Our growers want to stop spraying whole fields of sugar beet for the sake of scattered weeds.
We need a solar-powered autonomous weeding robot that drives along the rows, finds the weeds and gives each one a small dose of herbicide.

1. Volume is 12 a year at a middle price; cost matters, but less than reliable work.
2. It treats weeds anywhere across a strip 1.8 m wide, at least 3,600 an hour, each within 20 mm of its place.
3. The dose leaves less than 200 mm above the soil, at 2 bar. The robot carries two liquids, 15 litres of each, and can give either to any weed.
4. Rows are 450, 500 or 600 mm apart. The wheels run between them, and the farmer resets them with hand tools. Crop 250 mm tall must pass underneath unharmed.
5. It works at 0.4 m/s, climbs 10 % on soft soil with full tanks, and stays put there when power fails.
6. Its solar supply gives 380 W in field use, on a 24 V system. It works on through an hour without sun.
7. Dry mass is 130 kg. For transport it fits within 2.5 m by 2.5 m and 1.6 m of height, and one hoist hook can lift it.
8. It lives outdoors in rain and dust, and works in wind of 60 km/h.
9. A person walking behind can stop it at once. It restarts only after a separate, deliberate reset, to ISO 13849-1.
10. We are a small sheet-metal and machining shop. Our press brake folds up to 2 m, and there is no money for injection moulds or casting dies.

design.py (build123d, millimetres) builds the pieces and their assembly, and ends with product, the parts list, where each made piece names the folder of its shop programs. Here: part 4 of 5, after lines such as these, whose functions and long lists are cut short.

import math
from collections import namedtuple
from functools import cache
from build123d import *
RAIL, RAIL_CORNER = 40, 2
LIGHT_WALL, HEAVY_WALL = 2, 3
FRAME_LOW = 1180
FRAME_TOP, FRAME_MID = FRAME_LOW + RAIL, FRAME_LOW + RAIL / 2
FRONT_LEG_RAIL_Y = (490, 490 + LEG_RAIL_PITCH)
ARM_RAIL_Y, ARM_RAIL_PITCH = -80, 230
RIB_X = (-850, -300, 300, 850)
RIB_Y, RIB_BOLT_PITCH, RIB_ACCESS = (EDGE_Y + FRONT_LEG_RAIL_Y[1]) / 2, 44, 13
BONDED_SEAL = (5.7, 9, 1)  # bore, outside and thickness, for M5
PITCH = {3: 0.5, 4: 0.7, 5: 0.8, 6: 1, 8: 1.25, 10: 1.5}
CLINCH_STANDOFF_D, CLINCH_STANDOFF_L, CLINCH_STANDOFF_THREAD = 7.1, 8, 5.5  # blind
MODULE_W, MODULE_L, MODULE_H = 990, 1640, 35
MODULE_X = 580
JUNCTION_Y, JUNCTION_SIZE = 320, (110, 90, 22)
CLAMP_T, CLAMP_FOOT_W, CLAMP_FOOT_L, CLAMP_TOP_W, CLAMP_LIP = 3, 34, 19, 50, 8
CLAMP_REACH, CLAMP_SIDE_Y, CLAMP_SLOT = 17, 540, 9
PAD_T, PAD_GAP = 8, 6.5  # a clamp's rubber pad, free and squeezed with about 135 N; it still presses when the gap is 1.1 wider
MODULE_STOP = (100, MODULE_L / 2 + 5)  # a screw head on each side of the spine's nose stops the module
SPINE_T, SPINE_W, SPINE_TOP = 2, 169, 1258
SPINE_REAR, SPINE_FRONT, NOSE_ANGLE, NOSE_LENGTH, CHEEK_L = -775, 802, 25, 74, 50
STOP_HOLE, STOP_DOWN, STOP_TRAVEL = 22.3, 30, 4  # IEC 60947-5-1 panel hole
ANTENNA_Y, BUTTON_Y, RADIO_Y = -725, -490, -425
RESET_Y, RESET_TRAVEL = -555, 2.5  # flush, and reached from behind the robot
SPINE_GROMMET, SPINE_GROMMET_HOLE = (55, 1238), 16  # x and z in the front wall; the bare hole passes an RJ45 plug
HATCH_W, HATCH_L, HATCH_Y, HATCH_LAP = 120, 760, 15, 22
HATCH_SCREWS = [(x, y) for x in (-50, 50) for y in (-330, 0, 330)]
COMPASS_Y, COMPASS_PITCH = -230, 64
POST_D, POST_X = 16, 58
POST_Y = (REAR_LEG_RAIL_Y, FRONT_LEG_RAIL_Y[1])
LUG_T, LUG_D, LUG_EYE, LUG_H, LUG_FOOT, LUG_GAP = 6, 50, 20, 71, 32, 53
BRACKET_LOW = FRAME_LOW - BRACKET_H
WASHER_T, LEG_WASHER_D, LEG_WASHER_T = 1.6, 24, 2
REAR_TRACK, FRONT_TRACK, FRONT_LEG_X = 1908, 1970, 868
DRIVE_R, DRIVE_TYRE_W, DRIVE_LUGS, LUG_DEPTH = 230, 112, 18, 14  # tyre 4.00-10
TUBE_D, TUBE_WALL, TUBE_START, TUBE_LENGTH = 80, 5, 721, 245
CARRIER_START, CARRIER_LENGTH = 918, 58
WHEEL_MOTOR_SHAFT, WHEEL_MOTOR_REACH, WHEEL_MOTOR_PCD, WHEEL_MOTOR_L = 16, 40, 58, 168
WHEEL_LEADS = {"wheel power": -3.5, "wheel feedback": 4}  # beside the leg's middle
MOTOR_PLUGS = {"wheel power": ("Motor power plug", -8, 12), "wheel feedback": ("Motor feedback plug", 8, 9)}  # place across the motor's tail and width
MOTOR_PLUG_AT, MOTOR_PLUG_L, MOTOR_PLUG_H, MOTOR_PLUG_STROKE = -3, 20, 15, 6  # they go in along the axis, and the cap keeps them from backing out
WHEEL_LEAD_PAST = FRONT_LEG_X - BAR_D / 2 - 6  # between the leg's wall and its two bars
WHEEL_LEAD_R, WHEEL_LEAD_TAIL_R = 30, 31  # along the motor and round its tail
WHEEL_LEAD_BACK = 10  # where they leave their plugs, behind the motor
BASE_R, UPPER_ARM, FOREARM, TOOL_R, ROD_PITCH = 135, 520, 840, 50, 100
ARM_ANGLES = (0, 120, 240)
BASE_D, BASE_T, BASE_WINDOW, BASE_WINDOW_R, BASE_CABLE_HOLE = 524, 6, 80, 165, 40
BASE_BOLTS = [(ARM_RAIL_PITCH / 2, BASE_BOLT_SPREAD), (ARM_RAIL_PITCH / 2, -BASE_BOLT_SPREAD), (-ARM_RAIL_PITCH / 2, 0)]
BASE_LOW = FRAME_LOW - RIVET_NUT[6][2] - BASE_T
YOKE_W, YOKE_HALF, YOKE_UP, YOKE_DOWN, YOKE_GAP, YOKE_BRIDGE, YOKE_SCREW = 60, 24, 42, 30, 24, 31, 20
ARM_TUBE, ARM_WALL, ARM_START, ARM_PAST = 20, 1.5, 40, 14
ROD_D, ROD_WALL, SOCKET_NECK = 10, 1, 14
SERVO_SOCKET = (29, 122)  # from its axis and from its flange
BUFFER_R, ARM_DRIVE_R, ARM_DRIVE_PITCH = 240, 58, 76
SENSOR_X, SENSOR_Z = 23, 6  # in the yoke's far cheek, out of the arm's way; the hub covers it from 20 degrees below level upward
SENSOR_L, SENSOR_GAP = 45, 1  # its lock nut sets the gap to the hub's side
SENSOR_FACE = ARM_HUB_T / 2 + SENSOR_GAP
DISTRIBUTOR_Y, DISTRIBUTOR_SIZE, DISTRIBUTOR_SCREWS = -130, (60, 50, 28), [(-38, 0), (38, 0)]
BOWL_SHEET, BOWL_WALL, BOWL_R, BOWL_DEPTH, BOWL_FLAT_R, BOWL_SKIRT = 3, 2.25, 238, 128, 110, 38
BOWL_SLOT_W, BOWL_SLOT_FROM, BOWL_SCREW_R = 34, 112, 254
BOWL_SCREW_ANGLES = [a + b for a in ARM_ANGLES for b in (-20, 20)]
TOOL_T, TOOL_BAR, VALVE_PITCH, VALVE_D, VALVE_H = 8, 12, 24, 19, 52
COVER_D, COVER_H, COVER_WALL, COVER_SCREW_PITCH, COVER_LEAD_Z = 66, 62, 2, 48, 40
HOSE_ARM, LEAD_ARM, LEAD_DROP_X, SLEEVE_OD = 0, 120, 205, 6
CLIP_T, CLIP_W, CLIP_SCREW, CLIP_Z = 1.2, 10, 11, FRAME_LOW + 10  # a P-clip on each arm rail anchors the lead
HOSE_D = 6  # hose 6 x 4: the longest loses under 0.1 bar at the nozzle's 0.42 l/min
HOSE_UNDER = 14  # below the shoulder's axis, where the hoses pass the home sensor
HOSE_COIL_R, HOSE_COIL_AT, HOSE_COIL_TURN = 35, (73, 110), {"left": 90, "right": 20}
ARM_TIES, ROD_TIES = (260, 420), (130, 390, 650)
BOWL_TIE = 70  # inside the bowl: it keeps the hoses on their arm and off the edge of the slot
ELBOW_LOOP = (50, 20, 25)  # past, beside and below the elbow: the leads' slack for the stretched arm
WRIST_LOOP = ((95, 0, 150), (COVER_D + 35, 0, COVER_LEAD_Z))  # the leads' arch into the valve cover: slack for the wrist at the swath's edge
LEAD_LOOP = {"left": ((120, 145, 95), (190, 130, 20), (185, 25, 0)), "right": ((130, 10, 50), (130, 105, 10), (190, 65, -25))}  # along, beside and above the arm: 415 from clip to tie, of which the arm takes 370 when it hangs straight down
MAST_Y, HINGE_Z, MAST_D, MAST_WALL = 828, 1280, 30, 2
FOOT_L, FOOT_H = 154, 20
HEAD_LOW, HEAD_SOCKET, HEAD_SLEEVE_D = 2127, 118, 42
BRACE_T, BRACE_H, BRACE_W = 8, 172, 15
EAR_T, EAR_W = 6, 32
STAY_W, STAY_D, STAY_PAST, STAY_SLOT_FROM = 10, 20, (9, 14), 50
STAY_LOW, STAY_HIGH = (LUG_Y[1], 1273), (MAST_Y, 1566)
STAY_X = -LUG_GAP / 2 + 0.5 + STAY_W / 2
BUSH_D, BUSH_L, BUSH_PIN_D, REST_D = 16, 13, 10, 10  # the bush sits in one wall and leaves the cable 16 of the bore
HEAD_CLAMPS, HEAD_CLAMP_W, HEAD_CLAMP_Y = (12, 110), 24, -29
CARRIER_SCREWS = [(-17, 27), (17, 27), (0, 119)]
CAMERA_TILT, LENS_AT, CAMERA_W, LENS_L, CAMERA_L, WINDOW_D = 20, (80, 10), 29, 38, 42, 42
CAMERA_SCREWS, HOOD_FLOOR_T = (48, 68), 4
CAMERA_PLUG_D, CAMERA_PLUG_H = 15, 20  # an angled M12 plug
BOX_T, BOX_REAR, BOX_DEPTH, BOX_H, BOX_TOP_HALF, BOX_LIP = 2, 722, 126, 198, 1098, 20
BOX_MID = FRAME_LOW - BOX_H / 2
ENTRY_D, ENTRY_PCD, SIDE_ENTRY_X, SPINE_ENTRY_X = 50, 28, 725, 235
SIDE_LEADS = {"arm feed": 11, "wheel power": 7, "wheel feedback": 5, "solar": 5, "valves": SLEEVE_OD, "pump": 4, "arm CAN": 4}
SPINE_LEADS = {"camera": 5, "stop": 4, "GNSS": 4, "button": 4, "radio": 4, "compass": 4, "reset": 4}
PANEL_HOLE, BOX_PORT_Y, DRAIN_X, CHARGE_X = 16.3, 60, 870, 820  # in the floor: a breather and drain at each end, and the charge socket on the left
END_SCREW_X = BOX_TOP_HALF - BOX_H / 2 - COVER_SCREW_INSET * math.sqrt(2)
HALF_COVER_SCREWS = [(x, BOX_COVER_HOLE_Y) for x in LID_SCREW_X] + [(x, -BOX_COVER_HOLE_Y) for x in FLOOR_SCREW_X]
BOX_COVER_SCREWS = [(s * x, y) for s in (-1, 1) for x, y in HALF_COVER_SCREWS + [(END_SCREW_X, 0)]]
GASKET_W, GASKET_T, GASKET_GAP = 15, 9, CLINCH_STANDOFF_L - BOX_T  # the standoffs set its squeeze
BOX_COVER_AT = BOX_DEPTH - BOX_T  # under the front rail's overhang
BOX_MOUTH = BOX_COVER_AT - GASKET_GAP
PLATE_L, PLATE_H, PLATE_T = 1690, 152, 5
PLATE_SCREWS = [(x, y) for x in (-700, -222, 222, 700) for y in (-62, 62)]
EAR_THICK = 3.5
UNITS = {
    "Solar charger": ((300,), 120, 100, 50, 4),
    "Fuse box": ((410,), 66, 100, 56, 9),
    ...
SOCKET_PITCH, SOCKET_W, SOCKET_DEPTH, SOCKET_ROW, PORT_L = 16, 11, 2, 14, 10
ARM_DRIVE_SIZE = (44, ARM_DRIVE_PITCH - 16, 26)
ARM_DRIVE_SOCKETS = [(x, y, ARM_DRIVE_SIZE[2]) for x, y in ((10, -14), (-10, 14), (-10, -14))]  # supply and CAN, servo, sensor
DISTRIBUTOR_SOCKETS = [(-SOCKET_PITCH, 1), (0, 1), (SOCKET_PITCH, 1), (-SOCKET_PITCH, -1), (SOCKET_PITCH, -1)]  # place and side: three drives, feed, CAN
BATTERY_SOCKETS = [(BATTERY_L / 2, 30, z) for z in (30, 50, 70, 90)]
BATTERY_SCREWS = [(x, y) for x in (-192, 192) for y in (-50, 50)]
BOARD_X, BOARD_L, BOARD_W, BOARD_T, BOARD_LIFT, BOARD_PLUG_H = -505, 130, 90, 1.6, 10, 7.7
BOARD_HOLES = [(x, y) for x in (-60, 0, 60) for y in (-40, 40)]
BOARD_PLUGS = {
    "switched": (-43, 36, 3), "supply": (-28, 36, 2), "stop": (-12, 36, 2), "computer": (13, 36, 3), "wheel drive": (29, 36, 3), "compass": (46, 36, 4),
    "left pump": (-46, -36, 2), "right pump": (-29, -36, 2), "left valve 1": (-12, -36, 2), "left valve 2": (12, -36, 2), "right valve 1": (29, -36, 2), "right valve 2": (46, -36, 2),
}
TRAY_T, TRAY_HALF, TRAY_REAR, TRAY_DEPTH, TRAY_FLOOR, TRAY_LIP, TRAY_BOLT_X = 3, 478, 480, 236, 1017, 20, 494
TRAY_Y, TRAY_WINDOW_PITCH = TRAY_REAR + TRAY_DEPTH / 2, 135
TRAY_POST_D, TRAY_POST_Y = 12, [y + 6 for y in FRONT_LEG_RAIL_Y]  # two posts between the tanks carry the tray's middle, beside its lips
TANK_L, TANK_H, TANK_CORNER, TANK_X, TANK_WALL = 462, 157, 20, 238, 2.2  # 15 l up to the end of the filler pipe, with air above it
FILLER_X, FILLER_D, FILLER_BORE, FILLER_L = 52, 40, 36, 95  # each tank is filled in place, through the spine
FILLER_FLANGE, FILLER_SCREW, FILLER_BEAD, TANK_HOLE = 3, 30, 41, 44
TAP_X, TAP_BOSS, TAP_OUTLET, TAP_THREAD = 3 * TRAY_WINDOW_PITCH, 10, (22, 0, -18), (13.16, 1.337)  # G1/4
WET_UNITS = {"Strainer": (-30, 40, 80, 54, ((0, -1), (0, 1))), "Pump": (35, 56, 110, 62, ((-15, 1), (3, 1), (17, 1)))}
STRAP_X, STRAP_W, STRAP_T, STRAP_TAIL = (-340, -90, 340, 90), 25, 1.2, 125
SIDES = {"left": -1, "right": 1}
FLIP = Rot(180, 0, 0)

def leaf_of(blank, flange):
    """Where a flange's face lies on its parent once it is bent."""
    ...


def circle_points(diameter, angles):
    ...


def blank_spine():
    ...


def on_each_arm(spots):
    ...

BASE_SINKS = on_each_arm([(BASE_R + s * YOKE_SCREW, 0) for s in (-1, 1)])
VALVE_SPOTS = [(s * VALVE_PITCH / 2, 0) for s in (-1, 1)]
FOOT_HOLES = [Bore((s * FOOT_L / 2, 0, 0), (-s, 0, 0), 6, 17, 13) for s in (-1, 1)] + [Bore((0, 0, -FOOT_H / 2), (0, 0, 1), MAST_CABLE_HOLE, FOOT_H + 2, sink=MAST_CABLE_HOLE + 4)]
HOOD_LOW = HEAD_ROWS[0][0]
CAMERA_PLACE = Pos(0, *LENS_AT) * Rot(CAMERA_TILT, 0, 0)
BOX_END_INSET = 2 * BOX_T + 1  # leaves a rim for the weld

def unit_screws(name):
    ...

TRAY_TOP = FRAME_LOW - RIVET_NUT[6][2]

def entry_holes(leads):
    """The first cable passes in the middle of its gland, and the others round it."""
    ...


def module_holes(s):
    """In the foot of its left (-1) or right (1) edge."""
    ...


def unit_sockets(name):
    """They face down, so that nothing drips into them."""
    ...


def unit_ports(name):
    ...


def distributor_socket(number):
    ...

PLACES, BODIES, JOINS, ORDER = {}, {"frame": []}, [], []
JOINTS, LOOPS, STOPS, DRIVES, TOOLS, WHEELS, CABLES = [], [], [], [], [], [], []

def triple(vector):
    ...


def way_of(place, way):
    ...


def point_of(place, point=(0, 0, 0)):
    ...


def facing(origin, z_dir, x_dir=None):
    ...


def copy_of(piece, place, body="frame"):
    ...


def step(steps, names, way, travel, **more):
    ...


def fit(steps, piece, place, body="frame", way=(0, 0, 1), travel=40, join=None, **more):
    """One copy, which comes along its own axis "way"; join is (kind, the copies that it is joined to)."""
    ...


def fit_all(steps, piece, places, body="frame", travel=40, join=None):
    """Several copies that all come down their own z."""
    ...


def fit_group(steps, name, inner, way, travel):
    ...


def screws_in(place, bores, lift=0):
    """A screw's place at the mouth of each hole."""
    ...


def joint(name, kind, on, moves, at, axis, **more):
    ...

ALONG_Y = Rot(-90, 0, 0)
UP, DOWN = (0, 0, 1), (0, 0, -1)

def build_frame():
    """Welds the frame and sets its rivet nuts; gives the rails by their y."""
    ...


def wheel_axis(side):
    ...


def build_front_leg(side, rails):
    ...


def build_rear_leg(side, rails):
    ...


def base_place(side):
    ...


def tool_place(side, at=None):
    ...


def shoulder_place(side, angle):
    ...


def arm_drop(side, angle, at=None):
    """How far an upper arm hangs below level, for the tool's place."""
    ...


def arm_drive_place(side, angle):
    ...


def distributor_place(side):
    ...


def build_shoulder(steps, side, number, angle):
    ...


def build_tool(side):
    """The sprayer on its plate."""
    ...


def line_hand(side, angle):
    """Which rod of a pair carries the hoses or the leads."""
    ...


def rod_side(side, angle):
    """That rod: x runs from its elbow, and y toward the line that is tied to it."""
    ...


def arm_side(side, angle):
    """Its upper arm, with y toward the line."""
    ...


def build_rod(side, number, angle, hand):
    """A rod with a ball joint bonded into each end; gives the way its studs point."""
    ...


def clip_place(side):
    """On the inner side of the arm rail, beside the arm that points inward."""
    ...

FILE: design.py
def build_delta(side):
    fit(ORDER, "Lead clip", clip_place(side), travel=15)
    fit(ORDER, "Button screw M5x16", clip_place(side) * Pos(CLIP_SCREW, 0, 2 * CLIP_T), travel=20)
    base_at, steps = base_place(side), []
    under = lambda x, y, z=0: base_at * Pos(x, y, -z) * FLIP
    base = fit(steps, "Delta base", base_at)
    fit(steps, "Base grommet", base_at * Pos(0, 0, BASE_T), travel=15, join=("snap", base))
    for angle in ARM_ANGLES:
        drive_at = arm_drive_place(side, angle)
        fit(steps, "Arm drive", drive_at)
        fit_all(steps, "Cap screw M4x8, nylon patch", [drive_at * Pos(0, s * ARM_DRIVE_PITCH / 2, EAR_THICK) for s in (-1, 1)])
    fit_all(steps, "Arm buffer", [under(*spot) for spot in on_each_arm([(BUFFER_R, 0)])])
    for number, angle in enumerate(ARM_ANGLES, 1):
        build_shoulder(steps, side, number, angle)
        fit_all(steps, "Countersunk screw", [base_at * Pos(x, y, BASE_T - 0.1) for x, y in BASE_SINKS[2 * number - 2:2 * number]], travel=20)
    fit(steps, "Arm distributor", distributor_place(side))
    fit_all(steps, "Cap screw M4x8, nylon patch", [distributor_place(side) * Pos(x, y, EAR_THICK) for x, y in DISTRIBUTOR_SCREWS])
    fit_group(ORDER, f"{side} delta", steps, DOWN, 60)
    fit_all(ORDER, "Cap screw M6x25", [under(*spot) for spot in BASE_BOLTS], travel=25)
    fit(ORDER, "Arm bowl", under(0, 0), travel=70)
    spots = circle_points(2 * BOWL_SCREW_R, BOWL_SCREW_ANGLES)
    fit_all(ORDER, "Bowl washer", [under(x, y, BOWL_WALL) for x, y in spots], travel=15)
    fit_all(ORDER, "Button screw M4x8, nylon patch", [under(x, y, BOWL_WALL + 1) for x, y in spots], travel=15)
    for number, angle in enumerate(ARM_ANGLES, 1):
        for hand in (-1, 1):
            inward = build_rod(side, number, angle, hand)
            if (number, hand) == (1, -1):
                fit_group(ORDER, f"{side} tool", build_tool(side), inward, 15)


BOX_AT = facing((0, BOX_REAR, BOX_MID), (0, 1, 0), (-1, 0, 0))
PLATE_FACE = BOX_AT * Pos(0, 0, BOX_T + PLATE_T)
ENTRIES = {side: Pos(s * SIDE_ENTRY_X, RIB_Y, FRAME_LOW) * Rot(0, 0, 90 - 90 * s) for side, s in SIDES.items()} | {"spine": Pos(SPINE_ENTRY_X, RIB_Y, FRAME_LOW)}
BOX_PORTS = [("Charge socket", "Panel nut M16", -CHARGE_X), ("Box drain", "Drain nut", -DRAIN_X), ("Box drain", "Drain nut", DRAIN_X)]


def build_front_box():
    steps = []
    left = fit(steps, "Left box half", BOX_AT)
    right = fit(steps, "Right box half", BOX_AT * Pos(0, 0, BOX_T) * Rot(0, 180, 0), way=(1, 0, 0), join=("weld", left))

    def half_at(place):
        return left if place.position.X < 0 else right

    def from_inside(piece, place, path, pressed_into=None):
        name = copy_of(piece, place)
        steps.append({"put": [name], "path": path})
        JOINS.extend([[name, pressed_into, "press"]] if pressed_into else [])
    bolts = [(x, RIB_Y + s * RIB_BOLT_PITCH / 2) for x in RIB_X for s in (-1, 1)]
    for place in (Pos(x, y, FRAME_LOW - BOX_T) * FLIP for x, y in bolts):
        from_inside("Blind clinch nut M6", place, [[0, 0, -30], [0, 130, 0]], half_at(place))
    for s, half in ((1, left), (-1, right)):
        for x, y in HALF_COVER_SCREWS:
            from_inside("Cover standoff", BOX_AT * Pos(s * x, y, BOX_MOUTH - BOX_T), [[0, -CLINCH_STANDOFF_L - 2, 0], [0, 0, -y / 2], [0, 30, 0]], half)
        middle = s * (BOX_TOP_HALF - BOX_H / 2 - (BOX_END_INSET + BOX_T / 2) * math.sqrt(2))
        end = fit(steps, "Box end", BOX_AT * facing((middle, 0, BOX_MOUTH / 2), (s, -1, 0), (1, s, 0)) * Pos(0, 0, -BOX_T / 2), way=(s, 0, 1), join=("weld", half))
        strip, lip_at = [], BOX_AT * Pos(s * END_SCREW_X, 0, BOX_MOUTH - BOX_T)
        lip = fit(strip, "Box end lip", lip_at * (Location() if s > 0 else Pos(0, 0, BOX_T) * FLIP), join=("weld", half, end))
        fit(strip, "Cover standoff", lip_at, way=DOWN, travel=12, join=("press", lip))
        fit_group(steps, f"studded {lip}", strip, (0, 1, 0), 20)
    for place, piece in zip(ENTRIES.values(), ("Side gland", "Side gland", "Spine gland")):
        fit(steps, piece, place, travel=15)
        from_inside("Panel nut M50", place * Pos(0, 0, -BOX_T) * FLIP, [[0, 0, -30], [0, 130, 0]])
    for piece, nut, x in BOX_PORTS:
        place = Pos(x, BOX_REAR + BOX_PORT_Y, FRAME_LOW - BOX_H) * FLIP
        fit(steps, piece, place, travel=30)
        from_inside(nut, place * Pos(0, 0, -BOX_T) * FLIP, [[0, 0, 30], [0, 130, 0]])
    fit(steps, "Mounting plate", BOX_AT * Pos(0, 0, BOX_T), travel=130)
    for piece, out in (("Bonded seal", 0), ("Button screw M5x8, nylon patch", BONDED_SEAL[2])):
        fit_all(steps, piece, [BOX_AT * Pos(x, y, -out) * FLIP for x, y in PLATE_SCREWS], travel=15)
    for name, (places, *_) in UNITS.items():
        fit_all(steps, name, [PLATE_FACE * Pos(x, 0, 0) for x in places], travel=130)
    fit_all(steps, "Cap screw M4x8, nylon patch", [PLATE_FACE * Pos(x, y, EAR_THICK) for name, (places, *_) in UNITS.items() for x in places for _, y in unit_screws(name)], travel=130)
    fit_all(steps, "Board standoff", [PLATE_FACE * Pos(BOARD_X + x, y, 0) for x, y in BOARD_HOLES], travel=130)
    fit(steps, "Controller board", PLATE_FACE * Pos(BOARD_X, 0, BOARD_LIFT), travel=120)
    fit_all(steps, "Cap screw M3x6", [PLATE_FACE * Pos(BOARD_X + x, y, BOARD_LIFT + BOARD_T) for x, y in BOARD_HOLES], travel=120)
    fit_group(ORDER, "front box", steps, DOWN, 40)
    fit_all(ORDER, "Cap screw M6x10, nylon patch", [Pos(x, y, FRAME_LOW + HEAVY_WALL) for x, y in bolts], travel=55)
    fit(ORDER, "Battery", PLATE_FACE, travel=130)
    fit_all(ORDER, "Cap screw M4x8, nylon patch", [PLATE_FACE * Pos(x, y, EAR_THICK) for x, y in BATTERY_SCREWS], travel=130)


def close_front_box():
    fit(ORDER, "Box gasket", BOX_AT * Pos(0, 0, BOX_MOUTH + GASKET_GAP / 2), travel=15, join=("glue", "Left box half-1", "Right box half-1"))
    fit(ORDER, "Box cover", BOX_AT * Pos(0, 0, BOX_COVER_AT), travel=30)
    fit_all(ORDER, "Button screw M4x6, nylon patch", [BOX_AT * Pos(x, y, BOX_DEPTH) for x, y in BOX_COVER_SCREWS], travel=15)


def tank_place(side):
    return Pos(SIDES[side] * TANK_X, TRAY_Y, TRAY_FLOOR) * Rot(0, 0, 90 - 90 * SIDES[side])


def tap_place(side):
    return tank_place(side) * Pos(TAP_X - TANK_X, 0, -TAP_BOSS)


def wet_place(name, side):
    s = SIDES[side]
    return facing((s * TRAY_HALF, TRAY_Y, (TRAY_TOP + TRAY_FLOOR - TRAY_T) / 2), (s, 0, 0), (0, s, 0)) * Pos(WET_UNITS[name][0], 0, 0)


def build_tanks():
    """All that holds liquid is built on the tray and lifted in as one; the fillers follow from above."""
    steps = []
    tray = fit(steps, "Tank tray", Pos(0, TRAY_Y, TRAY_FLOOR - TRAY_T))
    for name in WET_UNITS:
        ears = [wet_place(name, side) * Pos(x, y, 0) for side in SIDES for x, y in unit_screws(name)]
        for ear in ears:
            fit(steps, "Clinch stud M4", ear * Pos(0, 0, -TRAY_T), way=DOWN, travel=20, join=("press", tray))
        fit_all(steps, name, [wet_place(name, side) for side in SIDES])
        fit_all(steps, "Lock nut M4", [ear * Pos(0, 0, EAR_THICK) for ear in ears], travel=12)
    for side, s in SIDES.items():
        tank = fit(steps, "Tank", tank_place(side), travel=180)
        fit(steps, "Tank seal", Pos(s * FILLER_X, TRAY_Y, TRAY_FLOOR + TANK_H), travel=10, join=("snap", tank))
        fit(steps, "Tank tap", tap_place(side), way=DOWN)
        for x in (x for x in STRAP_X if s * x > 0):
            name = copy_of("Long tank strap" if x == STRAP_X[-1] else "Tank strap", Pos(x, TRAY_Y, TRAY_FLOOR))
            steps.append({"put": [name], "in_place": "tied"})
            JOINS.extend([name, other, "tie"] for other in (tray, tank))
    fit_group(ORDER, "tanks", steps, DOWN, 210)
    fit_all(ORDER, "Cap screw M6x20", [Pos(s * TRAY_BOLT_X, y, TRAY_TOP - TRAY_T) * FLIP for s in (-1, 1) for y in FRONT_LEG_RAIL_Y], travel=20)
    for piece, down in (("Tray washer", TRAY_T), ("Cap screw M6x20, nylon patch", TRAY_T + WASHER_T)):
        fit_all(ORDER, piece, [Pos(0, y, TRAY_FLOOR - down) * FLIP for y in TRAY_POST_Y], travel=25)
    necks = [Pos(s * FILLER_X, TRAY_Y, SPINE_TOP) for s in (-1, 1)]
    fit_all(ORDER, "Filler neck", necks, travel=110)
    fit_all(ORDER, "Button screw M4x10, nylon patch", [neck * Pos(0, s * FILLER_SCREW, FILLER_FLANGE) for neck in necks for s in (-1, 1)], travel=15)
    fit_all(ORDER, "Filler cap", [neck * Pos(0, 0, FILLER_FLANGE) for neck in necks], travel=20)


SPINE_AT = Pos(0, 0, SPINE_TOP - SPINE_T)


@cache
def stop_place():
    spine = blank_spine()
    return SPINE_AT * leaf_of(spine, spine.flanges[0]) * Pos(SPINE_W / 2 - 3 * SPINE_T, STOP_DOWN, SPINE_T)


def build_roof():
    steps, hatch = [], []
    spine = fit(steps, "Spine", SPINE_AT)
    nuts = [(x, y + HATCH_Y) for x, y in HATCH_SCREWS] + [(s * FILLER_X, TRAY_Y + t * FILLER_SCREW) for s in (-1, 1) for t in (-1, 1)]
    fit_all(steps, "Clinch nut M4", [SPINE_AT * Pos(x, y, 0) * FLIP for x, y in nuts], travel=10, join=("press", spine))
    fit(steps, "Spine grommet", Pos(SPINE_GROMMET[0], SPINE_FRONT + 2 * SPINE_T, SPINE_GROMMET[1]) * ALONG_Y, travel=10, join=("snap", spine))
    for piece, y in (("GNSS antenna", ANTENNA_Y), ("Power button", BUTTON_Y), ("Radio antenna", RADIO_Y)):
        fit(steps, piece, Pos(0, y, SPINE_TOP), travel=30)
        fit(steps, "Panel nut M16", SPINE_AT * Pos(0, y, 0) * FLIP, travel=30)
    step(steps, [copy_of("Emergency stop body", stop_place()), copy_of("Emergency stop head", stop_place(), "stop button")], way_of(stop_place(), UP), 50)
    joint("emergency stop", "slide", "frame", "stop button", stop_place().position, way_of(stop_place(), DOWN), range=[0, STOP_TRAVEL], holds_by=["Emergency stop head-1", "Emergency stop body-1"])
    fit(steps, "Panel nut M22", stop_place() * Pos(0, 0, -SPINE_T) * FLIP, travel=50)
    reset_at = Pos(0, RESET_Y, SPINE_TOP)
    reset = [copy_of("Reset button head", reset_at, "reset button"), copy_of("Reset button body", reset_at)]
    step(steps, reset, UP, 35)
    joint("reset", "slide", "frame", "reset button", reset_at.position, DOWN, range=[0, RESET_TRAVEL], holds_by=reset)
    fit(steps, "Panel nut M16", SPINE_AT * Pos(0, RESET_Y, 0) * FLIP, travel=30)
    fit_group(ORDER, "spine", steps, UP, 100)
    fit_all(ORDER, "Button screw M6x12, nylon patch", [Pos(s * POST_X, y, SPINE_TOP) for s in (-1, 1) for y in POST_Y], travel=20)
    hatch_at = Pos(0, HATCH_Y, SPINE_TOP)
    fit(hatch, "Spine hatch", hatch_at)
    fit(hatch, "Compass", hatch_at * Pos(0, COMPASS_Y, 0), way=DOWN)
    fit_all(hatch, "Button screw M4x8, nylon patch", [hatch_at * Pos(0, COMPASS_Y + s * COMPASS_PITCH / 2, SPINE_T) for s in (-1, 1)], travel=15)
    fit_group(ORDER, "hatch", hatch, UP, 40)
    fit_all(ORDER, "Button screw M4x8, nylon patch", [hatch_at * Pos(x, y, SPINE_T) for x, y in HATCH_SCREWS], travel=15)
    fit_all(ORDER, "Cap screw M5x16", [Pos(s * MODULE_STOP[0], -MODULE_STOP[1], FRAME_TOP) for s in (-1, 1)], travel=20)
    for side, s in SIDES.items():
        at, module = Pos(s * MODULE_X, 0, FRAME_TOP), []
        frame = copy_of("Module frame", at)
        step(module, [frame, copy_of("Module laminate", at)], UP, 10)
        fit_all(module, "Rivet nut M5", screws_in(at, module_holes(-s)), travel=20, join=("crimp", frame))
        fit_group(ORDER, f"{side} module", module, UP, 110)
        fit_all(ORDER, "Cap screw M5x16", screws_in(at, module_holes(-s), HEAVY_WALL), travel=60)
        edges = [((0, t * MODULE_L / 2), (0, t, 0)) for t in (-1, 1)] + [((s * MODULE_W / 2, t * CLAMP_SIDE_Y), (s, 0, 0)) for t in (-1, 1)]
        for spot, out in edges:
            padded, along = [], Vector(UP).cross(Vector(out))
            clamp = fit(padded, "Module clamp", at * facing((*spot, 2 * CLAMP_T), out, along))
            fit(padded, "Clamp pad", at * facing(Vector(*spot, MODULE_H + PAD_GAP / 2) - Vector(out) * (CLAMP_T + CLAMP_LIP / 2), UP, along), way=DOWN, travel=10, join=("glue", clamp))
            fit_group(ORDER, f"padded {clamp}", padded, UP, 45)
        fit_all(ORDER, "Button screw M5x16", [at * Pos(Vector(*spot, CLAMP_T) + Vector(out) * CLAMP_REACH) for spot, out in edges])


HINGE_AT = Pos(0, MAST_Y, HINGE_Z)
HEAD_AT = Pos(0, MAST_Y, HEAD_LOW)


def build_mast():
    steps, head, carrier = [], [], []
    foot = fit(steps, "Mast foot", HINGE_AT, "mast")
    tube = fit(steps, "Mast tube", HINGE_AT * Pos(0, 0, FOOT_H / 2), "mast", join=("weld", foot))
    for turn in (0, 180):
        fit(steps, "Mast brace", HINGE_AT * Rot(0, 0, turn) * Pos(0, BRACE_T / 2, FOOT_H / 2) * Rot(90, 0, 0), "mast", (1, 0, 0), join=("weld", foot, tube))
    bush = fit(steps, "Stay bush", facing((0, *STAY_HIGH), (-1, 0, 0)), "mast", join=("weld", tube))
    carrier_at = HEAD_AT * Pos(0, 0, HOOD_LOW)
    floor = fit(carrier, "Camera carrier", carrier_at, "mast")
    fit(carrier, "Camera window", carrier_at * Pos(0, LENS_AT[0] + 4, -HOOD_FLOOR_T), "mast", DOWN, 10, ("glue", floor))
    fit(carrier, "Camera", carrier_at * CAMERA_PLACE, "mast", (-1, 0, 0))
    fit_all(carrier, "Button screw M3x8, nylon patch", [carrier_at * CAMERA_PLACE * Pos(CAMERA_W / 2 + 4, 0, z) * Rot(0, 90, 0) for z in CAMERA_SCREWS], "mast", 15)
    hood = fit(head, "Camera head", HEAD_AT, "mast", join=("clamp", tube))
    fit_group(head, "camera", carrier, DOWN, 100)
    fit_all(head, "Tapping screw 13", [carrier_at * Pos(x, y, -HOOD_FLOOR_T) * FLIP for x, y in CARRIER_SCREWS], "mast", 20)
    fit_group(steps, "camera head", head, UP, 130)
    for piece, s in (("Cap screw M4x30", 1), ("Lock nut M4", -1)):
        fit_all(steps, piece, [HEAD_AT * facing((s * HEAD_CLAMP_W / 2, HEAD_CLAMP_Y - 1.5, z), (s, 0, 0)) for z in HEAD_CLAMPS], "mast", 35)
    rise = math.degrees(math.atan2(STAY_HIGH[1] - STAY_LOW[1], STAY_HIGH[0] - STAY_LOW[0]))
    stay_at, knob_at = Pos(STAY_X, *STAY_LOW) * Rot(rise, 0, 0) * Rot(0, 0, 90), facing((STAY_X - STAY_W / 2, *STAY_HIGH), (-1, 0, 0))
    stay = fit(steps, "Mast stay", stay_at, "stay", (0, 1, 0), 15)
    fit(steps, "Knob washer", knob_at, "knob", travel=10)
    fit(steps, "Star knob", knob_at * Pos(0, 0, WASHER_T), "knob", travel=25)
    fit_group(ORDER, "mast", steps, UP, 50)

    pivots = screws_in(HINGE_AT, FOOT_HOLES[:2])
    step(ORDER, [copy_of("Friction washer", place, "mast") for place in pivots], (0, 1, 0), 30)
    for piece, out in (("Friction washer", 1), ("Washer M8", 2), ("Pivot spring", 3)):
        fit_all(ORDER, piece, [place * Pos(0, 0, EAR_T + out * WASHER_T) for place in pivots], "mast", 10)
    fit_all(ORDER, "Pivot screw, nylon patch", pivots, "mast", 30)
    rest = fit(ORDER, "Mast rest", facing((LUG_GAP / 2, *STAY_LOW), (-1, 0, 0), UP), way=(1, 0, 0), travel=50)
    fit(ORDER, "Cap screw M6x75", facing((-LUG_GAP / 2 - LUG_T, *STAY_LOW), (-1, 0, 0)), travel=80)
    fit(ORDER, "Lock nut M6", facing((LUG_GAP / 2 + LUG_T, *STAY_LOW), (1, 0, 0)), travel=15)

    run, drop = MAST_Y - STAY_LOW[0], HINGE_Z - STAY_LOW[1]
    folded = round(90 + math.degrees(math.atan2(drop, run) - math.asin((MAST_D + REST_D) / 2 / math.hypot(run, drop))), 1)
    # One turn of the knob lets the bush slide along the stay; the knob clamps the mast upright and folded alike.
    joint("mast fold", "hinge", "frame", "mast", HINGE_AT.position, (1, 0, 0), range=[0, folded], after={"stay knob": 360}, holds_by=[bush, stay])
    joint("stay knob", "screw", "mast", "knob", knob_at.position, (-1, 0, 0), pitch=PITCH[6], range=[0, 16 * 360], comes_out=True)
    joint("mast stay", "hinge", "frame", "stay", stay_at.position, (1, 0, 0))
    LOOPS.append({"type": "slot", "between": ["stay", "mast"], "at": [STAY_X, *STAY_HIGH], "axis": [1, 0, 0], "along": way_of(stay_at, (1, 0, 0))})
    STOPS.extend([{"joint": "mast fold", "at": 0, "between": [bush, stay]}, {"joint": "mast fold", "at": folded, "between": [tube, rest]}])


def build_robot():
    rails = build_frame()
    build_front_box()
    for side in SIDES:
        build_front_leg(side, rails)
        build_rear_leg(side, rails)
    for side in SIDES:
        build_delta(side)
    close_front_box()
    build_roof()
    build_tanks()
    build_mast()


# ================================================================ cables and hoses
HARNESS_Z, ROOF_RUN_Z, UNDER_MODULE_Z = FRAME_LOW - BOX_H + 13, FRAME_TOP + 7, FRAME_TOP - 10
BLACK, RED, GREY, WHITE = "black rubber", "red plastic", "grey plastic", "white plastic"
Spot = namedtuple("Spot", "at body bend", defaults=("frame", 0))


def cable(d, finish, *way):
    """Straight runs through points or spots, with each corner rounded to four diameters or to its own bend."""
    spots = [s._replace(at=Vector(s.at)) if isinstance(s, Spot) else Spot(Vector(s)) for s in way]
    runs = [b.at - a.at for a, b in zip(spots, spots[1:])]
    turns = [math.tan(math.radians(a.get_angle(b)) / 2) for a, b in zip(runs, runs[1:])]
    wanted = [0] + [(spot.bend or 4 * d) * turn + 0.5 for spot, turn in zip(spots[1:], turns)] + [0]
    share = [min(1, 0.96 * run.length / (a + b or 1)) for run, a, b in zip(runs, wanted, wanted[1:])]
    through = [[spots[0].body, triple(spots[0].at), triple(runs[0].normalized())]]
    for k, spot in enumerate(spots[1:-1]):
        for run, sign in ((runs[k].normalized(), -1), (runs[k + 1].normalized(), 1)):
            through.append([spot.body, triple(spot.at + run * sign * wanted[k + 1] * min(share[k:k + 2])), triple(run)])
    through.append([spots[-1].body, triple(spots[-1].at), triple(runs[-1].normalized())])
    CABLES.append({"d": d, "finish": finish, "through": through})


def on(place, *points, body="frame", bend=0):
    return [Spot(point_of(place, point), body, bend) for point in points]


def to_harness(*points):
    """From a socket on the mounting plate down to the harness on the box's floor."""
    x, _, z = points[-1]
    return on(PLATE_FACE, *points, (x, HARNESS_Z - BOX_MID, z))


def socket(name, number, copy=0):
    x, y, z = unit_sockets(name)[number]
    return to_harness((UNITS[name][0][copy] + x, y + SOCKET_DEPTH, z))


def board_plug(name):
    x, y, _ = BOARD_PLUGS[name]
    return to_harness((BOARD_X + x, y, BOARD_LIFT + BOARD_T + BOARD_PLUG_H), (BOARD_X + x, y, 70 if y > 0 else 45))


def battery_socket(number):
    x, y, z = BATTERY_SOCKETS[number]
    return to_harness((x - SOCKET_DEPTH, y, z), (x + 45, y, z))


def out_of_box(entry, lead, z=ROOF_RUN_Z):
    """From the harness up through the lead's own hole in a gland."""
    x, y, _ = point_of(ENTRIES[entry], (*entry_holes(SPINE_LEADS if entry == "spine" else SIDE_LEADS)[lead], 0))
    return [(x, y, HARNESS_Z), (x, y, z)]


def lay_box_wiring():
    inlet = Vector(8 - CHARGE_X, BOX_REAR + BOX_PORT_Y, HARNESS_Z)
    for d, finish, start, end in [
        (8, RED, battery_socket(0), socket("Fuse box", 3)),
        (8, BLACK, battery_socket(1), socket("Fuse box", 2)),
        (8, RED, socket("Fuse box", 0), socket("Contactor", 0)),
        (8, RED, socket("Contactor", 1), socket("Contactor", 1, 1)),
        (8, RED, socket("Contactor", 0, 1), socket("Drive fuse box", 3)),
        (8, BLACK, socket("Fuse box", 1), socket("Drive fuse box", 2)),
        (9, RED, socket("Drive fuse box", 4), socket("Wheel drive", 0)),
        (9, RED, socket("Drive fuse box", 5), socket("Wheel drive", 0, 1)),
        (5, RED, socket("Drive fuse box", 6), board_plug("switched")),
        (9, RED, socket("Solar charger", 0), socket("Fuse box", 4)),
        (7, RED, socket("Fuse box", 8), [inlet]),
        (4, RED, socket("Fuse box", 5), socket("Safety relay", 0)),
        (5, RED, socket("Fuse box", 6), socket("Vision computer", 5)),
        (4, RED, socket("Fuse box", 7), board_plug("supply")),
        (4, GREY, battery_socket(2), socket("Solar charger", 1)),
        (5, GREY, socket("Safety relay", 1), socket("Contactor", 2)),
        (5, GREY, socket("Safety relay", 2), socket("Contactor", 2, 1)),
        (4, GREY, socket("Safety relay", 3), socket("Precharge relay", 0)),
        (4, RED, socket("Precharge relay", 1), socket("Contactor", 3, 1)),
        (4, GREY, socket("Safety relay", 4), board_plug("stop")),
        (4, GREY, socket("Vision computer", 1), board_plug("computer")),
        (4, GREY, socket("Vision computer", 4), socket("Wheel drive", 4)),
        (4, GREY, board_plug("wheel drive"), socket("Wheel drive", 4, 1)),
        (4, BLACK, socket("Vision computer", 0), socket("RTK receiver", 1)),
    ]:
        cable(d, finish, *start, *end[::-1])


def lay_spine_wiring():
    def along_spine(lead, finish, start, lane, y, *end):
        rise = out_of_box("spine", lead, UNDER_MODULE_Z)
        cable(SPINE_LEADS[lead], finish, *start, *rise, (lane + 50, rise[1][1], UNDER_MODULE_Z), (lane, rise[1][1], ROOF_RUN_Z), (lane, y + 90, ROOF_RUN_Z), *end)

    def to_stud(y, length):
        return [(0, y + 40, SPINE_TOP - length - 2), (0, y, SPINE_TOP - length - 2)]
    along_spine("stop", GREY, socket("Safety relay", 5), -14, ANTENNA_Y - 40, *on(stop_place(), (0, -45, -38), (0, -10, -38)))
    along_spine("GNSS", BLACK, socket("RTK receiver", 0), -7, ANTENNA_Y, *to_stud(ANTENNA_Y, 14))
    along_spine("reset", GREY, socket("Safety relay", 6), -21, RESET_Y + 30, (-21, RESET_Y + 50, SPINE_TOP - 22), (-7, RESET_Y, SPINE_TOP - 22))
    along_spine("button", GREY, battery_socket(3), 0, BUTTON_Y - 20, *to_stud(BUTTON_Y, 22))
    along_spine("radio", BLACK, socket("Vision computer", 2), 7, RADIO_Y, *to_stud(RADIO_Y, 22))
    nose = (14, HATCH_Y + COMPASS_Y + COMPASS_PITCH / 2 + 8, SPINE_TOP - 14)
    along_spine("compass", GREY, board_plug("compass"), 14, nose[1], (nose[0], nose[1] + 40, nose[2]), nose)

    gx, gz = SPINE_GROMMET  # the loop under the mast's foot drips outside the spine, and follows the fold
    camera, plug = HEAD_AT * Pos(0, 0, HOOD_LOW) * CAMERA_PLACE, LENS_L + CAMERA_L + CAMERA_PLUG_H
    cable(SPINE_LEADS["camera"], BLACK, *socket("Vision computer", 3), *out_of_box("spine", "camera", UNDER_MODULE_Z), (gx, RIB_Y - 30, UNDER_MODULE_Z), (gx, RIB_Y + 10, gz), (gx, MAST_Y + 14, gz), (0, MAST_Y, FRAME_TOP + 3),
          *on(HINGE_AT, (0, 0, 0), body="mast"), *on(HEAD_AT, (0, 0, HEAD_SOCKET + 14), body="mast"), *on(camera, (0, -CAMERA_PLUG_D / 2, plug), body="mast"))


def lay_solar_link():
    """Joins the modules in series, under the spine."""
    z, y = FRAME_TOP + 18, ARM_RAIL_Y + ARM_RAIL_PITCH - RAIL
    half = [(MODULE_X, JUNCTION_Y - JUNCTION_SIZE[1] / 2, z), (MODULE_X, y, z), (260, y, z), (180, y, UNDER_MODULE_Z)]
    cable(SIDE_LEADS["solar"], BLACK, *half, *[(-x, y, z) for x, y, z in half[::-1]])


def lay_side_wiring(side):
    s, leg, base, over = SIDES[side], f"{side} front leg", base_place(side), ROOF_RUN_Z - BASE_LOW

    def lead(name, start, *way, finish=BLACK):
        cable(SIDE_LEADS[name], finish, *start, *out_of_box(side, name), *way)

    def at_drive(angle, number, drop):
        x, y, z = ARM_DRIVE_SOCKETS[number]
        return on(arm_drive_place(side, angle), (x, y, z - SOCKET_DEPTH), (x, y, z + drop))

    def at_distributor(number, *more):
        return on(distributor_place(side) * distributor_socket(number), *[(0, 0, out) for out in (*more, -SOCKET_DEPTH)])
    x, z = s * MODULE_X, FRAME_TOP + 18
    lead("solar", socket("Solar charger", 2 + (s > 0)), (x, JUNCTION_Y + 140, ROOF_RUN_Z), (x, JUNCTION_Y + 90, z), (x, JUNCTION_Y + JUNCTION_SIZE[1] / 2, z), finish=RED if s > 0 else BLACK)
    for number, (name, y) in enumerate(WHEEL_LEADS.items(), 2):  # a loop between the rails follows the leg along its slots
        top, low, aside = FRAME_MID - DRIVE_R, BRACKET_LOW - DRIVE_R, MOTOR_PLUGS[name][1]
        lane, back = math.sqrt(WHEEL_LEAD_TAIL_R**2 - aside**2), CARRIER_START - WHEEL_MOTOR_L - WHEEL_LEAD_BACK
        lead(name, socket("Wheel drive", number, s > 0), *on(wheel_axis(side), (ROOF_RUN_Z - DRIVE_R, y - s * 95, 640), (top, y, 640), bend=45),
             *on(wheel_axis(side), (top, y, FRONT_LEG_X), (top - 62, y, FRONT_LEG_X), (top - 98, y, WHEEL_LEAD_PAST), (low, y, WHEEL_LEAD_PAST), (low - 100, y, FRONT_LEG_X),
                 (WHEEL_LEAD_R, y, FRONT_LEG_X), (lane, aside, back), (MOTOR_PLUG_AT + MOTOR_PLUG_L / 2 - SOCKET_DEPTH, aside, back), body=leg, bend=21))

    for number, name, start in ((3, "arm feed", socket("Drive fuse box", s > 0)), (4, "arm CAN", socket("Wheel drive", 1, s > 0))):
        past_haunches = (out_of_box(side, name)[1][0], FRONT_LEG_RAIL_Y[0] - 2 * RAIL, ROOF_RUN_Z)
        lead(name, start, past_haunches, *on(base, (DISTRIBUTOR_SOCKETS[number][0], DISTRIBUTOR_Y - 210, over)), *at_distributor(number, 50))
    for k, angle in enumerate(ARM_ANGLES):
        arm, x, y = base * Rot(0, 0, angle), 7.5 * k - 11, YOKE_HALF + SERVO_SOCKET[1]
        cable(7, BLACK, *at_distributor(k), *on(base, (x, 3, BASE_T + SOCKET_PITCH), (x, 3, -ARM_DRIVE_SIZE[2] - 40)), *at_drive(angle, 0, 40)[::-1])
        cable(6, BLACK, *at_drive(angle, 1, 30), *on(arm, (ARM_DRIVE_R + 10, y, -YOKE_UP), (BASE_R - SERVO_SOCKET[0], y, -YOKE_UP)))
        tail = -SENSOR_FACE - SENSOR_L
        cable(3, GREY, *on(shoulder_place(side, angle), (SENSOR_X, tail, SENSOR_Z), (SENSOR_X, tail - 18, SENSOR_Z), (-YOKE_W / 2, tail - 18, SENSOR_Z)), *at_drive(angle, 2, 20)[::-1])

    _, _, high, deep, _ = WET_UNITS["Pump"]
    pump = wet_place("Pump", side)
    lead("pump", board_plug(f"{side} pump"), *on(pump, (0, ROOF_RUN_Z - pump.position.Z, deep - 8), (0, high / 2, deep - 8)), finish=GREY)

def along_arm(side, angle, start, aside=0, out=0):
    """Beside an upper arm and one of its rods, with a loop at the elbow; a second line lies "aside" on the arm and further "out" on the rod."""
    number, on_arm, on_rod = ARM_ANGLES.index(angle) + 1, (ARM_TUBE + SLEEVE_OD) / 2, (ROD_D + SLEEVE_OD) / 2 + out
    rod = f"{side} rod {number}{'a' if line_hand(side, angle) < 0 else 'b'}"
    arm_end, rod_start = [(UPPER_ARM - 35, on_arm, aside)], [(45, on_rod + 12, 0)]
    if angle == LEAD_ARM:  # out between the rods, under the elbow bar
        past, beside, below = ELBOW_LOOP
        arm_end, rod_start = [(ARM_TIES[-1] + 20, on_arm, 0), (UPPER_ARM + past, beside, -SIDES[side] * below)], []
    return (on(arm_side(side, angle), (start, on_arm, aside), *arm_end, body=f"{side} upper arm {number}", bend=30)
            + on(rod_side(side, angle), *rod_start, (ROD_TIES[0] - 30, on_rod, 0), (ROD_TIES[-1] + 25, on_rod, 0), body=rod, bend=30))


def lay_valve_leads(side):
    """Two leads in one sleeve, which hangs in a loop from its clip to the arm that points inward."""
    tool, rise = f"{side} tool", out_of_box(side, "valves")
    drop = point_of(clip_place(side), (0, 0, CLIP_T + SLEEVE_OD / 2))[:2]
    plate, up = tool_place(side) * Pos(0, 0, TOOL_T / 2), SIDES[side]
    sleeve = [Spot(rise[1]), Spot((drop[0], TRAY_Y, ROOF_RUN_Z)), Spot((drop[0], drop[1] + 150, ROOF_RUN_Z)), Spot((*drop, ROOF_RUN_Z + 17), bend=19), Spot((*drop, FRAME_LOW - 45), bend=40)]
    sleeve += on(arm_side(side, LEAD_ARM), *[(x, y, up * z) for x, y, z in LEAD_LOOP[side]], body=f"{side} upper arm {ARM_ANGLES.index(LEAD_ARM) + 1}", bend=30)
    sleeve += along_arm(side, LEAD_ARM, ARM_TIES[0] - 30)
    sleeve += on(plate * Rot(0, 0, LEAD_ARM), *WRIST_LOOP, (COVER_D / 2 - 12, 0, COVER_LEAD_Z), body=tool)
    cable(SLEEVE_OD, BLACK, Spot(Vector(rise[1]) - Vector(0, 0, 80)), *sleeve)
    for k, (x, _) in enumerate(VALVE_SPOTS):
        strand = [spot._replace(at=Vector(spot.at) + Vector(1, 0.5, 0.5) * (2 * k - 1)) for spot in (Spot(rise[0]), *sleeve)]
        cable(2.5, BLACK, *board_plug(f"{side} valve {k + 1}"), *strand, *on(plate, (x * 0.7, 9, COVER_LEAD_Z), body=tool))


def port(name, number, side, z):
    """From a push-in port straight up or down to that height."""
    x, y, _ = mouth = point_of(wet_place(name, side), unit_ports(name)[number])
    return [mouth, (x, y, z)]


def lay_hoses(side):
    """Tap to strainer to pump; and a hose from each pump, down through the delta's middle and along its first arm to a coil over the valve."""
    s, base, (r, z), tool = SIDES[side], base_place(side), HOSE_COIL_AT, f"{side} tool"
    outlet, away = on(tap_place(side), TAP_OUTLET, Vector(TAP_OUTLET) + Vector(25, 0, 0))
    cable(HOSE_D, WHITE, outlet, away, *port("Strainer", 0, side, outlet.at[2])[::-1])
    cable(HOSE_D, WHITE, *port("Strainer", 1, side, FRAME_MID), *port("Pump", 0, side, FRAME_MID)[::-1])
    for k, (pump, (x, y)) in enumerate(zip(SIDES, VALVE_SPOTS)):
        aside, lane, bay = (k - 0.5) * HOSE_D, -YOKE_HALF - 8, ARM_RAIL_Y + ARM_RAIL_PITCH - 60 + s * HOSE_D
        across = [] if pump == side else [(s * a, bay, h) for a, h in ((-420, ROOF_RUN_Z), (-260, ROOF_RUN_Z), (-180, UNDER_MODULE_Z), (180, UNDER_MODULE_Z), (260, ROOF_RUN_Z), (360, ROOF_RUN_Z))]
        low = -YOKE_UP - HOSE_UNDER - aside
        down = on(base, *[(11.5, aside, h) for h in (ROOF_RUN_Z - BASE_LOW, low)], *[(a, b, low) for a, b in ((25, lane - 28), (BASE_R - 40, lane - 28), (BASE_R + YOKE_W / 2, lane))])
        coil = [(r + a * HOSE_COIL_R, 18 - 4 * n + aside, z + b * HOSE_COIL_R) for n, (a, b) in enumerate(((-1, 1), (-1, -1), (1, -1), (1, 1)))]
        cable(HOSE_D, WHITE, *port("Pump", 1 + (pump == side), pump, ROOF_RUN_Z), *across, *down, *along_arm(side, HOSE_ARM, BOWL_TIE, aside, k * HOSE_D),
              *on(tool_place(side) * Rot(0, 0, HOSE_COIL_TURN[side]), *coil, body=tool, bend=HOSE_COIL_R),
              *on(tool_place(side), (x, y, z + HOSE_COIL_R), (x, y, TOOL_T / 2 + COVER_H + 16), body=tool, bend=HOSE_COIL_R))


def lay_cables():
    lay_box_wiring()
    lay_spine_wiring()
    lay_solar_link()
    for side in SIDES:
        lay_side_wiring(side)
        lay_valve_leads(side)
        lay_hoses(side)


# ================================================================ at work: the robot creeps on while each sprayer darts from weed to weed
WEEDS = {"left": [(-300, 60), (-820, 110), (-480, -150)], "right": [(800, -260), (240, -130), (520, 40)]}
SPRAY_Z, HOP_Z, CREEP = 170, 300, 70


def aim(spots, z):
    """Shoulder angles that put each tool plate over its spot."""
    return {f"{side} shoulder {number}": round(arm_drop(side, angle, (*spot, z)) - arm_drop(side, angle), 1) for side, spot in zip(SIDES, spots) for number, angle in enumerate(ARM_ANGLES, 1)}


def work_show():
    moves = [(aim(spots, z), seconds) for spots in zip(*WEEDS.values()) for z, seconds in ((HOP_Z, 0.8), (SPRAY_Z, 0.5), (HOP_Z, 0.4))]
    moves.append((dict.fromkeys(moves[0][0], 0), 0.9))
    return [{"move": {"roll": CREEP * k, **move}, "seconds": seconds} for k, (move, seconds) in enumerate(moves, 1)]


# ================================================================ pieces
MODULE = "light framed solar module, 60 cells under 2 mm glass, 260 W peak, 190 W in the field, 31 V, 1640 x 990 x 35"
DRIVE_WHEEL = "pneumatic wheel 4.00-10, lug tread, steel rim, 4 holes on 80"
CASTER_WHEEL = "pneumatic wheel 4.00-8, block tread, ribbed plastic rim for 6204"
WHEEL_MOTOR = "brushless planetary gear motor 62 mm with a 68 mm flange, 24 V 200 W, 100:1, 40 N m, IP65, with encoder and spring brake 0.35 N m with hand release"
ARM_SERVO = "brushless servo gear motor 48 mm, 24 V 100 W, planetary 36:1, 8 N m, with encoder and spring brake 0.4 N m"
BALL_JOINT = "angle ball joint 10 mm for delta robots, 38 degrees a side, stainless M5 stud with nylon patch, snap-on polymer socket"
STOP_BUTTON = "latching emergency stop, red mushroom 40 mm, for a 22 mm hole, IP67, 2 NC"

RESET_BUTTON = "momentary push button 16 mm, flush, blue, 24 V, IP67, 1 NO"


def made(folder, material, finish):
    return {"folder": folder, "material": material, "finish": finish}


def standard(name):
    return {"bought": name}


def stainless(name):
    return {"bought": name, "material": "stainless steel", "finish": "stainless steel"}


def thread(male, d, start, end, pitch=None):
    return {"male": male, "d": d, "pitch": pitch or PITCH[d], "from": triple(start), "to": triple(end)}


def unit(name, material, finish, grams, *threads):
    return {"bought": name, "material": material, "finish": finish, "grams": grams} | ({"threads": list(threads)} if threads else {})


CABLE_TIE = unit("UV-proof cable tie 3.6 x 150", "PA6", "black plastic", 0.7) | {"flexible": True}
PIECES = {  # short screws are locked by a nylon patch to DIN 267-28
    "Rear rail": made("rear_rail", "aluminium 6061-T6", "black paint"),
    "Side rail": made("side_rail", "aluminium 6061-T6", "black paint"),
    "Front rail": made("front_rail", "aluminium 6061-T6", "black paint"),
    "Rear leg rail": made("rear_leg_rail", "aluminium 6061-T6", "black paint"),
    "Arm rail": made("arm_rail", "aluminium 6061-T6", "black paint"),
    "Middle rail": made("middle_rail", "aluminium 6061-T6", "black paint"),
    "Front leg rail": made("front_leg_rail", "aluminium 6061-T6", "black paint"),
    "Short leg rail": made("short_leg_rail", "aluminium 6061-T6", "black paint"),
    "Stringer": made("stringer", "aluminium 6061-T6", "black paint"),
    "Stringer cap": made("stringer_cap", "aluminium 6061-T6", "black paint"),
    "Short haunch": made("short_haunch", "aluminium 6061-T6", "black paint"),
    "Long haunch": made("long_haunch", "aluminium 6061-T6", "black paint"),
    "Nut bar": made("nut_bar", "mild steel S235", "zinc steel"),
    "Box rib": made("box_rib", "aluminium 6061-T6", "black paint"),
    "Long spine rib": made("long_spine_rib", "aluminium 6061-T6", "black paint"),
    "Short spine rib": made("short_spine_rib", "aluminium 6061-T6", "black paint"),
    "Lifting lug": made("lifting_lug", "aluminium 6061-T6", "black paint"),
    "Spine post": made("spine_post", "aluminium 6061-T6", "black paint"),
    "Tray post": made("tray_post", "aluminium 6061-T6", "black paint"),
    "Mast ear": made("mast_ear", "aluminium 6061-T6", "black paint"),
    "Module clamp": made("module_clamp", "aluminium 5052-H32", "aluminium"),
    "Spine": made("spine", "aluminium 5052-H32", "black paint"),
    "Spine hatch": made("spine_hatch", "aluminium 5052-H32", "aluminium"),
    "Left rear wing": made("left_rear_wing", "aluminium 5052-H32", "#14b43c paint"),
    "Left front wing": made("left_front_wing", "aluminium 5052-H32", "#14b43c paint"),
    "Right rear wing": made("right_rear_wing", "aluminium 5052-H32", "#14b43c paint"),
    "Right front wing": made("right_front_wing", "aluminium 5052-H32", "#14b43c paint"),
    "Top plate": made("top_plate", "aluminium 6061-T6", "#14b43c paint"),
    "Lower leg bar": made("lower_leg_bar", "aluminium 6061-T6", "black paint"),
    "Upper leg bar": made("upper_leg_bar", "aluminium 6061-T6", "black paint"),
    "Rear leg": made("rear_leg", "aluminium 6061-T6", "black paint"),
    "Front leg": made("front_leg", "aluminium 6061-T6", "black paint"),
    "Motor tube": made("motor_tube", "aluminium 6061-T6", "black paint"),
    "Bearing carrier": made("bearing_carrier", "aluminium 6061-T6", "black anodised"),
    "Motor cap": made("motor_cap", "aluminium 6061-T6", "black anodised"),
    "Wheel shaft": made("wheel_shaft", "alloy steel 42CrMo4", "zinc steel"),
    "Bearing spacer": made("bearing_spacer", "stainless steel 303", "stainless steel"),
    "Wheel hub": made("wheel_hub", "steel C45", "zinc steel"),
    "Swivel sleeve": made("swivel_sleeve", "aluminium 6061-T6", "black anodised"),
    "Swivel cap": made("swivel_cap", "aluminium 6061-T6", "aluminium"),
    "Fork stem": made("fork_stem", "structural steel S355", "black paint"),
    "Fork hoop": made("fork_hoop", "mild steel S235", "black paint"),
    "Fork tab": made("fork_tab", "mild steel S235", "black paint"),
    "Caster axle": made("caster_axle", "stainless steel 303", "stainless steel"),
    "Axle spacer": made("axle_spacer", "aluminium 6061-T6", "aluminium"),
    "Delta base": made("delta_base", "aluminium 6061-T6", "black anodised"),
    "Arm bowl": made("arm_bowl", "ASA", "black plastic"),
    "Shoulder yoke": made("shoulder_yoke", "aluminium 6061-T6", "aluminium"),
    "Shoulder shaft": made("shoulder_shaft", "stainless steel 303", "stainless steel"),
    "Arm hub": made("arm_hub", "aluminium 6061-T6", "aluminium"),
    "Upper arm": made("upper_arm", "aluminium 6063-T6", "aluminium"),
    "Elbow bar": made("elbow_bar", "aluminium 6061-T6", "aluminium"),
    "Forearm rod": made("forearm_rod", "aluminium 6061-T6", "black anodised"),
    "Tool plate": made("tool_plate", "aluminium 6061-T6", "aluminium"),
    "Valve cover": made("valve_cover", "PA12", "black plastic"),
    "Mast foot": made("mast_foot", "aluminium 6061-T6", "black paint"),
    "Mast tube": made("mast_tube", "aluminium 6061-T6", "black paint"),
    "Mast brace": made("mast_brace", "aluminium 6061-T6", "black paint"),
    "Stay bush": made("stay_bush", "aluminium 6061-T6", "black paint"),
    "Mast stay": made("mast_stay", "aluminium 6061-T6", "aluminium"),
    "Mast rest": made("mast_rest", "acetal (POM)", "black plastic"),
    "Camera head": made("camera_head", "PA12", "#3ccf5a paint"),
    "Camera carrier": made("camera_carrier", "PA12", "#3ccf5a paint"),
    "Left box half": made("left_box_half", "aluminium 5052-H32", "black paint"),
    "Right box half": made("right_box_half", "aluminium 5052-H32", "black paint"),
    "Box end": made("box_end", "aluminium 5052-H32", "black paint"),
    "Box end lip": made("box_end_lip", "aluminium 5052-H32", "black paint"),
    "Box cover": made("box_cover", "aluminium 5052-H32", "black paint"),
    "Mounting plate": made("mounting_plate", "aluminium 5052-H32", "aluminium"),
    "Controller board": made("controller_board", "FR4", "green plastic"),
    "Tank tray": made("tank_tray", "aluminium 5052-H32", "black paint"),
    "Cap screw M3x6": stainless("ISO4762 M3x6"),
    "Cap screw M4x8, nylon patch": stainless("ISO4762 M4x8"),
    "Cap screw M4x16": stainless("ISO4762 M4x16"),
    "Cap screw M4x30": stainless("ISO4762 M4x30"),
    "Cap screw M5x16": stainless("ISO4762 M5x16"),
    "Cap screw M5x30": stainless("ISO4762 M5x30"),
    "Cap screw M5x70": stainless("ISO4762 M5x70"),
    "Cap screw M6x10, nylon patch": stainless("ISO4762 M6x10"),
    "Cap screw M6x20": stainless("ISO4762 M6x20"),
    "Cap screw M6x20, nylon patch": stainless("ISO4762 M6x20"),
    "Cap screw M6x25": stainless("ISO4762 M6x25"),
    "Cap screw M6x75": stainless("ISO4762 M6x75"),
    "Button screw M3x8, nylon patch": stainless("ISO7380 M3x8"),
    "Button screw M4x6, nylon patch": stainless("ISO7380 M4x6"),
    "Button screw M4x8, nylon patch": stainless("ISO7380 M4x8"),
    "Button screw M4x10, nylon patch": stainless("ISO7380 M4x10"),
    "Button screw M5x8, nylon patch": stainless("ISO7380 M5x8"),
    "Button screw M5x16": stainless("ISO7380 M5x16"),
    "Button screw M6x12, nylon patch": stainless("ISO7380 M6x12"),
    "Button screw M6x50": stainless("ISO7380 M6x50"),
    "Button screw M8x20, nylon patch": stainless("ISO7380 M8x20"),
    "Button screw M10x20, nylon patch": stainless("ISO7380 M10x20"),
    "Countersunk screw": stainless("ISO10642 M6x16"),
    "Set screw, nylon patch": stainless("ISO4026 M5x6"),
    "Keeper screw, nylon patch": stainless("ISO4026 M8x35"),
    "Tapping screw 13": stainless("TAPPING 2.9x13"),
    "Tapping screw 16": stainless("TAPPING 2.9x16"),
    "Wheel bolt, nylon patch": standard("ISO4017 M8x12"),
    "Rail bolt": stainless("ISO4017 M8x30"),
    "Pivot screw, nylon patch": unit("shoulder screw ISO 7379 8 x 16, M6", "stainless steel", "stainless steel", 13, thread(True, 6, (0, 0, 0), (0, 0, -11))),
    "Pivot spring": unit("stack of 5 disc springs DIN 2093 A, 16 x 8.2 x 0.9, in series, free 6.25", "stainless steel", "stainless steel", 5.3),
    "Carrier dowel": unit("pull dowel DIN 7979 D 8 m6 x 16, M5 inside", "stainless steel", "stainless steel", 5),
    "Lock nut M4": stainless("ISO10511 M4"),
    "Clinch nut M4": standard("CLINCH M4"),
    "Lock nut M6": stainless("ISO7040 M6"),
    "Blind clinch nut M6": unit("blind self-clinching nut M6, closed end, for a hole of 8.75", "zinc steel", "zinc steel", 3.2, thread(False, 6, (0, 0, -0.9), (0, 0, 7.5))),
    "Clinch stud M4": standard("STUD M4x15"),
    "Cover standoff": unit("blind self-clinching standoff M4 x 8, closed end, for a hole of 7.1", "stainless steel", "stainless steel", 2,
                           thread(False, 4, (0, 0, CLINCH_STANDOFF_L), (0, 0, CLINCH_STANDOFF_L - CLINCH_STANDOFF_THREAD))),
    "Drain nut": unit("castellated panel nut M16 x 1.5", "pa6", "black plastic", 2, thread(False, 16, (0, 0, 0), (0, 0, 4), 1.5)),
    "Panel nut M16": unit("panel nut M16 x 1.5", "pa6", "black plastic", 2, thread(False, 16, (0, 0, 0), (0, 0, 4), 1.5)),
    "Panel nut M22": unit("panel nut M22 x 1.5", "pa6", "black plastic", 2, thread(False, 22, (0, 0, 0), (0, 0, 4), 1.5)),
    "Panel nut M50": unit("panel nut M50 x 1.5", "pa6", "black plastic", 6, thread(False, ENTRY_D, (0, 0, 0), (0, 0, 4), 1.5)),
    "Rivet nut M5": unit("blind rivet nut M5, countersunk head, sheet 1.5-4, steel", "zinc steel", "zinc steel", 1.9, thread(False, 5, (0, 0, -6.5), (0, 0, -12))),
    "Rivet nut M6": unit("blind rivet nut M6, flat head, sheet 0.5-3, steel", "zinc steel", "zinc steel", 4.3, thread(False, 6, (0, 0, -7.5), (0, 0, -14))),
    "Arm tie": CABLE_TIE,
    "Rod tie": CABLE_TIE,
    "Hose tie": CABLE_TIE,
    "Lead clip": unit("nylon P-clip 6 mm, 10 wide, M5, black", "pa6", "black plastic", 0.65) | {"flexible": True},
    "Washer M8": stainless("ISO7089 M8"),
    "Friction washer": standard("NYLON M8"),
    "Leg washer": unit("large washer ISO 7093 M8 x 24", "stainless steel", "stainless steel", 6.2),
    "Knob washer": unit("large washer ISO 7093 M6 x 18", "stainless steel", "stainless steel", 2.8),
    "Tray washer": unit("large washer ISO 7093 M6 x 18", "stainless steel", "stainless steel", 2.8),
    "Hub washer": unit("shaft end washer 32 x 8.4 x 5", "zinc steel", "zinc steel", 29),
    "Bowl washer": unit("large washer ISO 7093 M4 x 12", "stainless steel", "stainless steel", 0.8),
    "Board standoff": unit("male-female hexagon standoff M3 x 10 + 4.5, brass", "brass", "brass", 2, thread(True, 3, (0, 0, 0), (0, 0, -4.5)), thread(False, 3, (0, 0, 10), (0, 0, 3))),
    "Wheel bearing outer ring": standard("BEARING 6005"),
    "Wheel bearing inner ring": standard("BEARING 6005"),
    "Swivel bearing outer ring": standard("BEARING 6804"),
    "Swivel bearing inner ring": standard("BEARING 6804"),
    "Caster bearing outer ring": standard("BEARING 6204"),
    "Caster bearing inner ring": standard("BEARING 6204"),
    "Shoulder bearing outer ring": standard("BEARING 6804"),
    "Shoulder bearing inner ring": standard("BEARING 6804"),
    "Shaft seal": unit("lip seal 35 x 47 x 6 with dust lip, NBR", "rubber", "black rubber", 11),
    "Swivel seal": unit("lip seal 24 x 32 x 4 with dust lip, NBR", "rubber", "black rubber", 3),
    "O ring": standard("ORING 69x2"),
    "Bonded seal": unit("bonded seal washer for M5, 5.7 x 9 x 1, stainless with an NBR lip", "stainless steel", "stainless steel", 0.2),
    "Tube drain": unit("flush breather and drain plug M6 x 5 with a sintered filter, nylon patch", "stainless steel", "stainless steel", 0.7, thread(True, 6, (0, 0, 0), (0, 0, -TUBE_WALL))),
    "Tube grommet": unit("open rubber grommet for a 28 mm hole, 5 mm panel, EPDM", "rubber EPDM", "black rubber", 2),
    "Clamp pad": unit("self-adhesive solid EPDM strip 8 x 8, 40 Shore A, 44 long", "rubber EPDM", "black rubber", 3.2),
    "Box gasket": unit("self-adhesive closed-cell EPDM foam tape 15 x 9, 4.5 m, its joints glued", "foam", "black rubber", 82),
    "Leg plug": unit("ribbed insert for square tube 50 x 3 with a cable membrane, LDPE", "LDPE", "black plastic", 8) | {"flexible": True},
    "Circlip": unit("shaft circlip DIN 471 20 x 1.2, groove 19 x 1.3", "spring steel", "blackened spring steel", 1.3),
    "Hub key": unit("parallel key DIN 6885 A 6 x 6 x 28", "steel C45", "steel", 7.5),
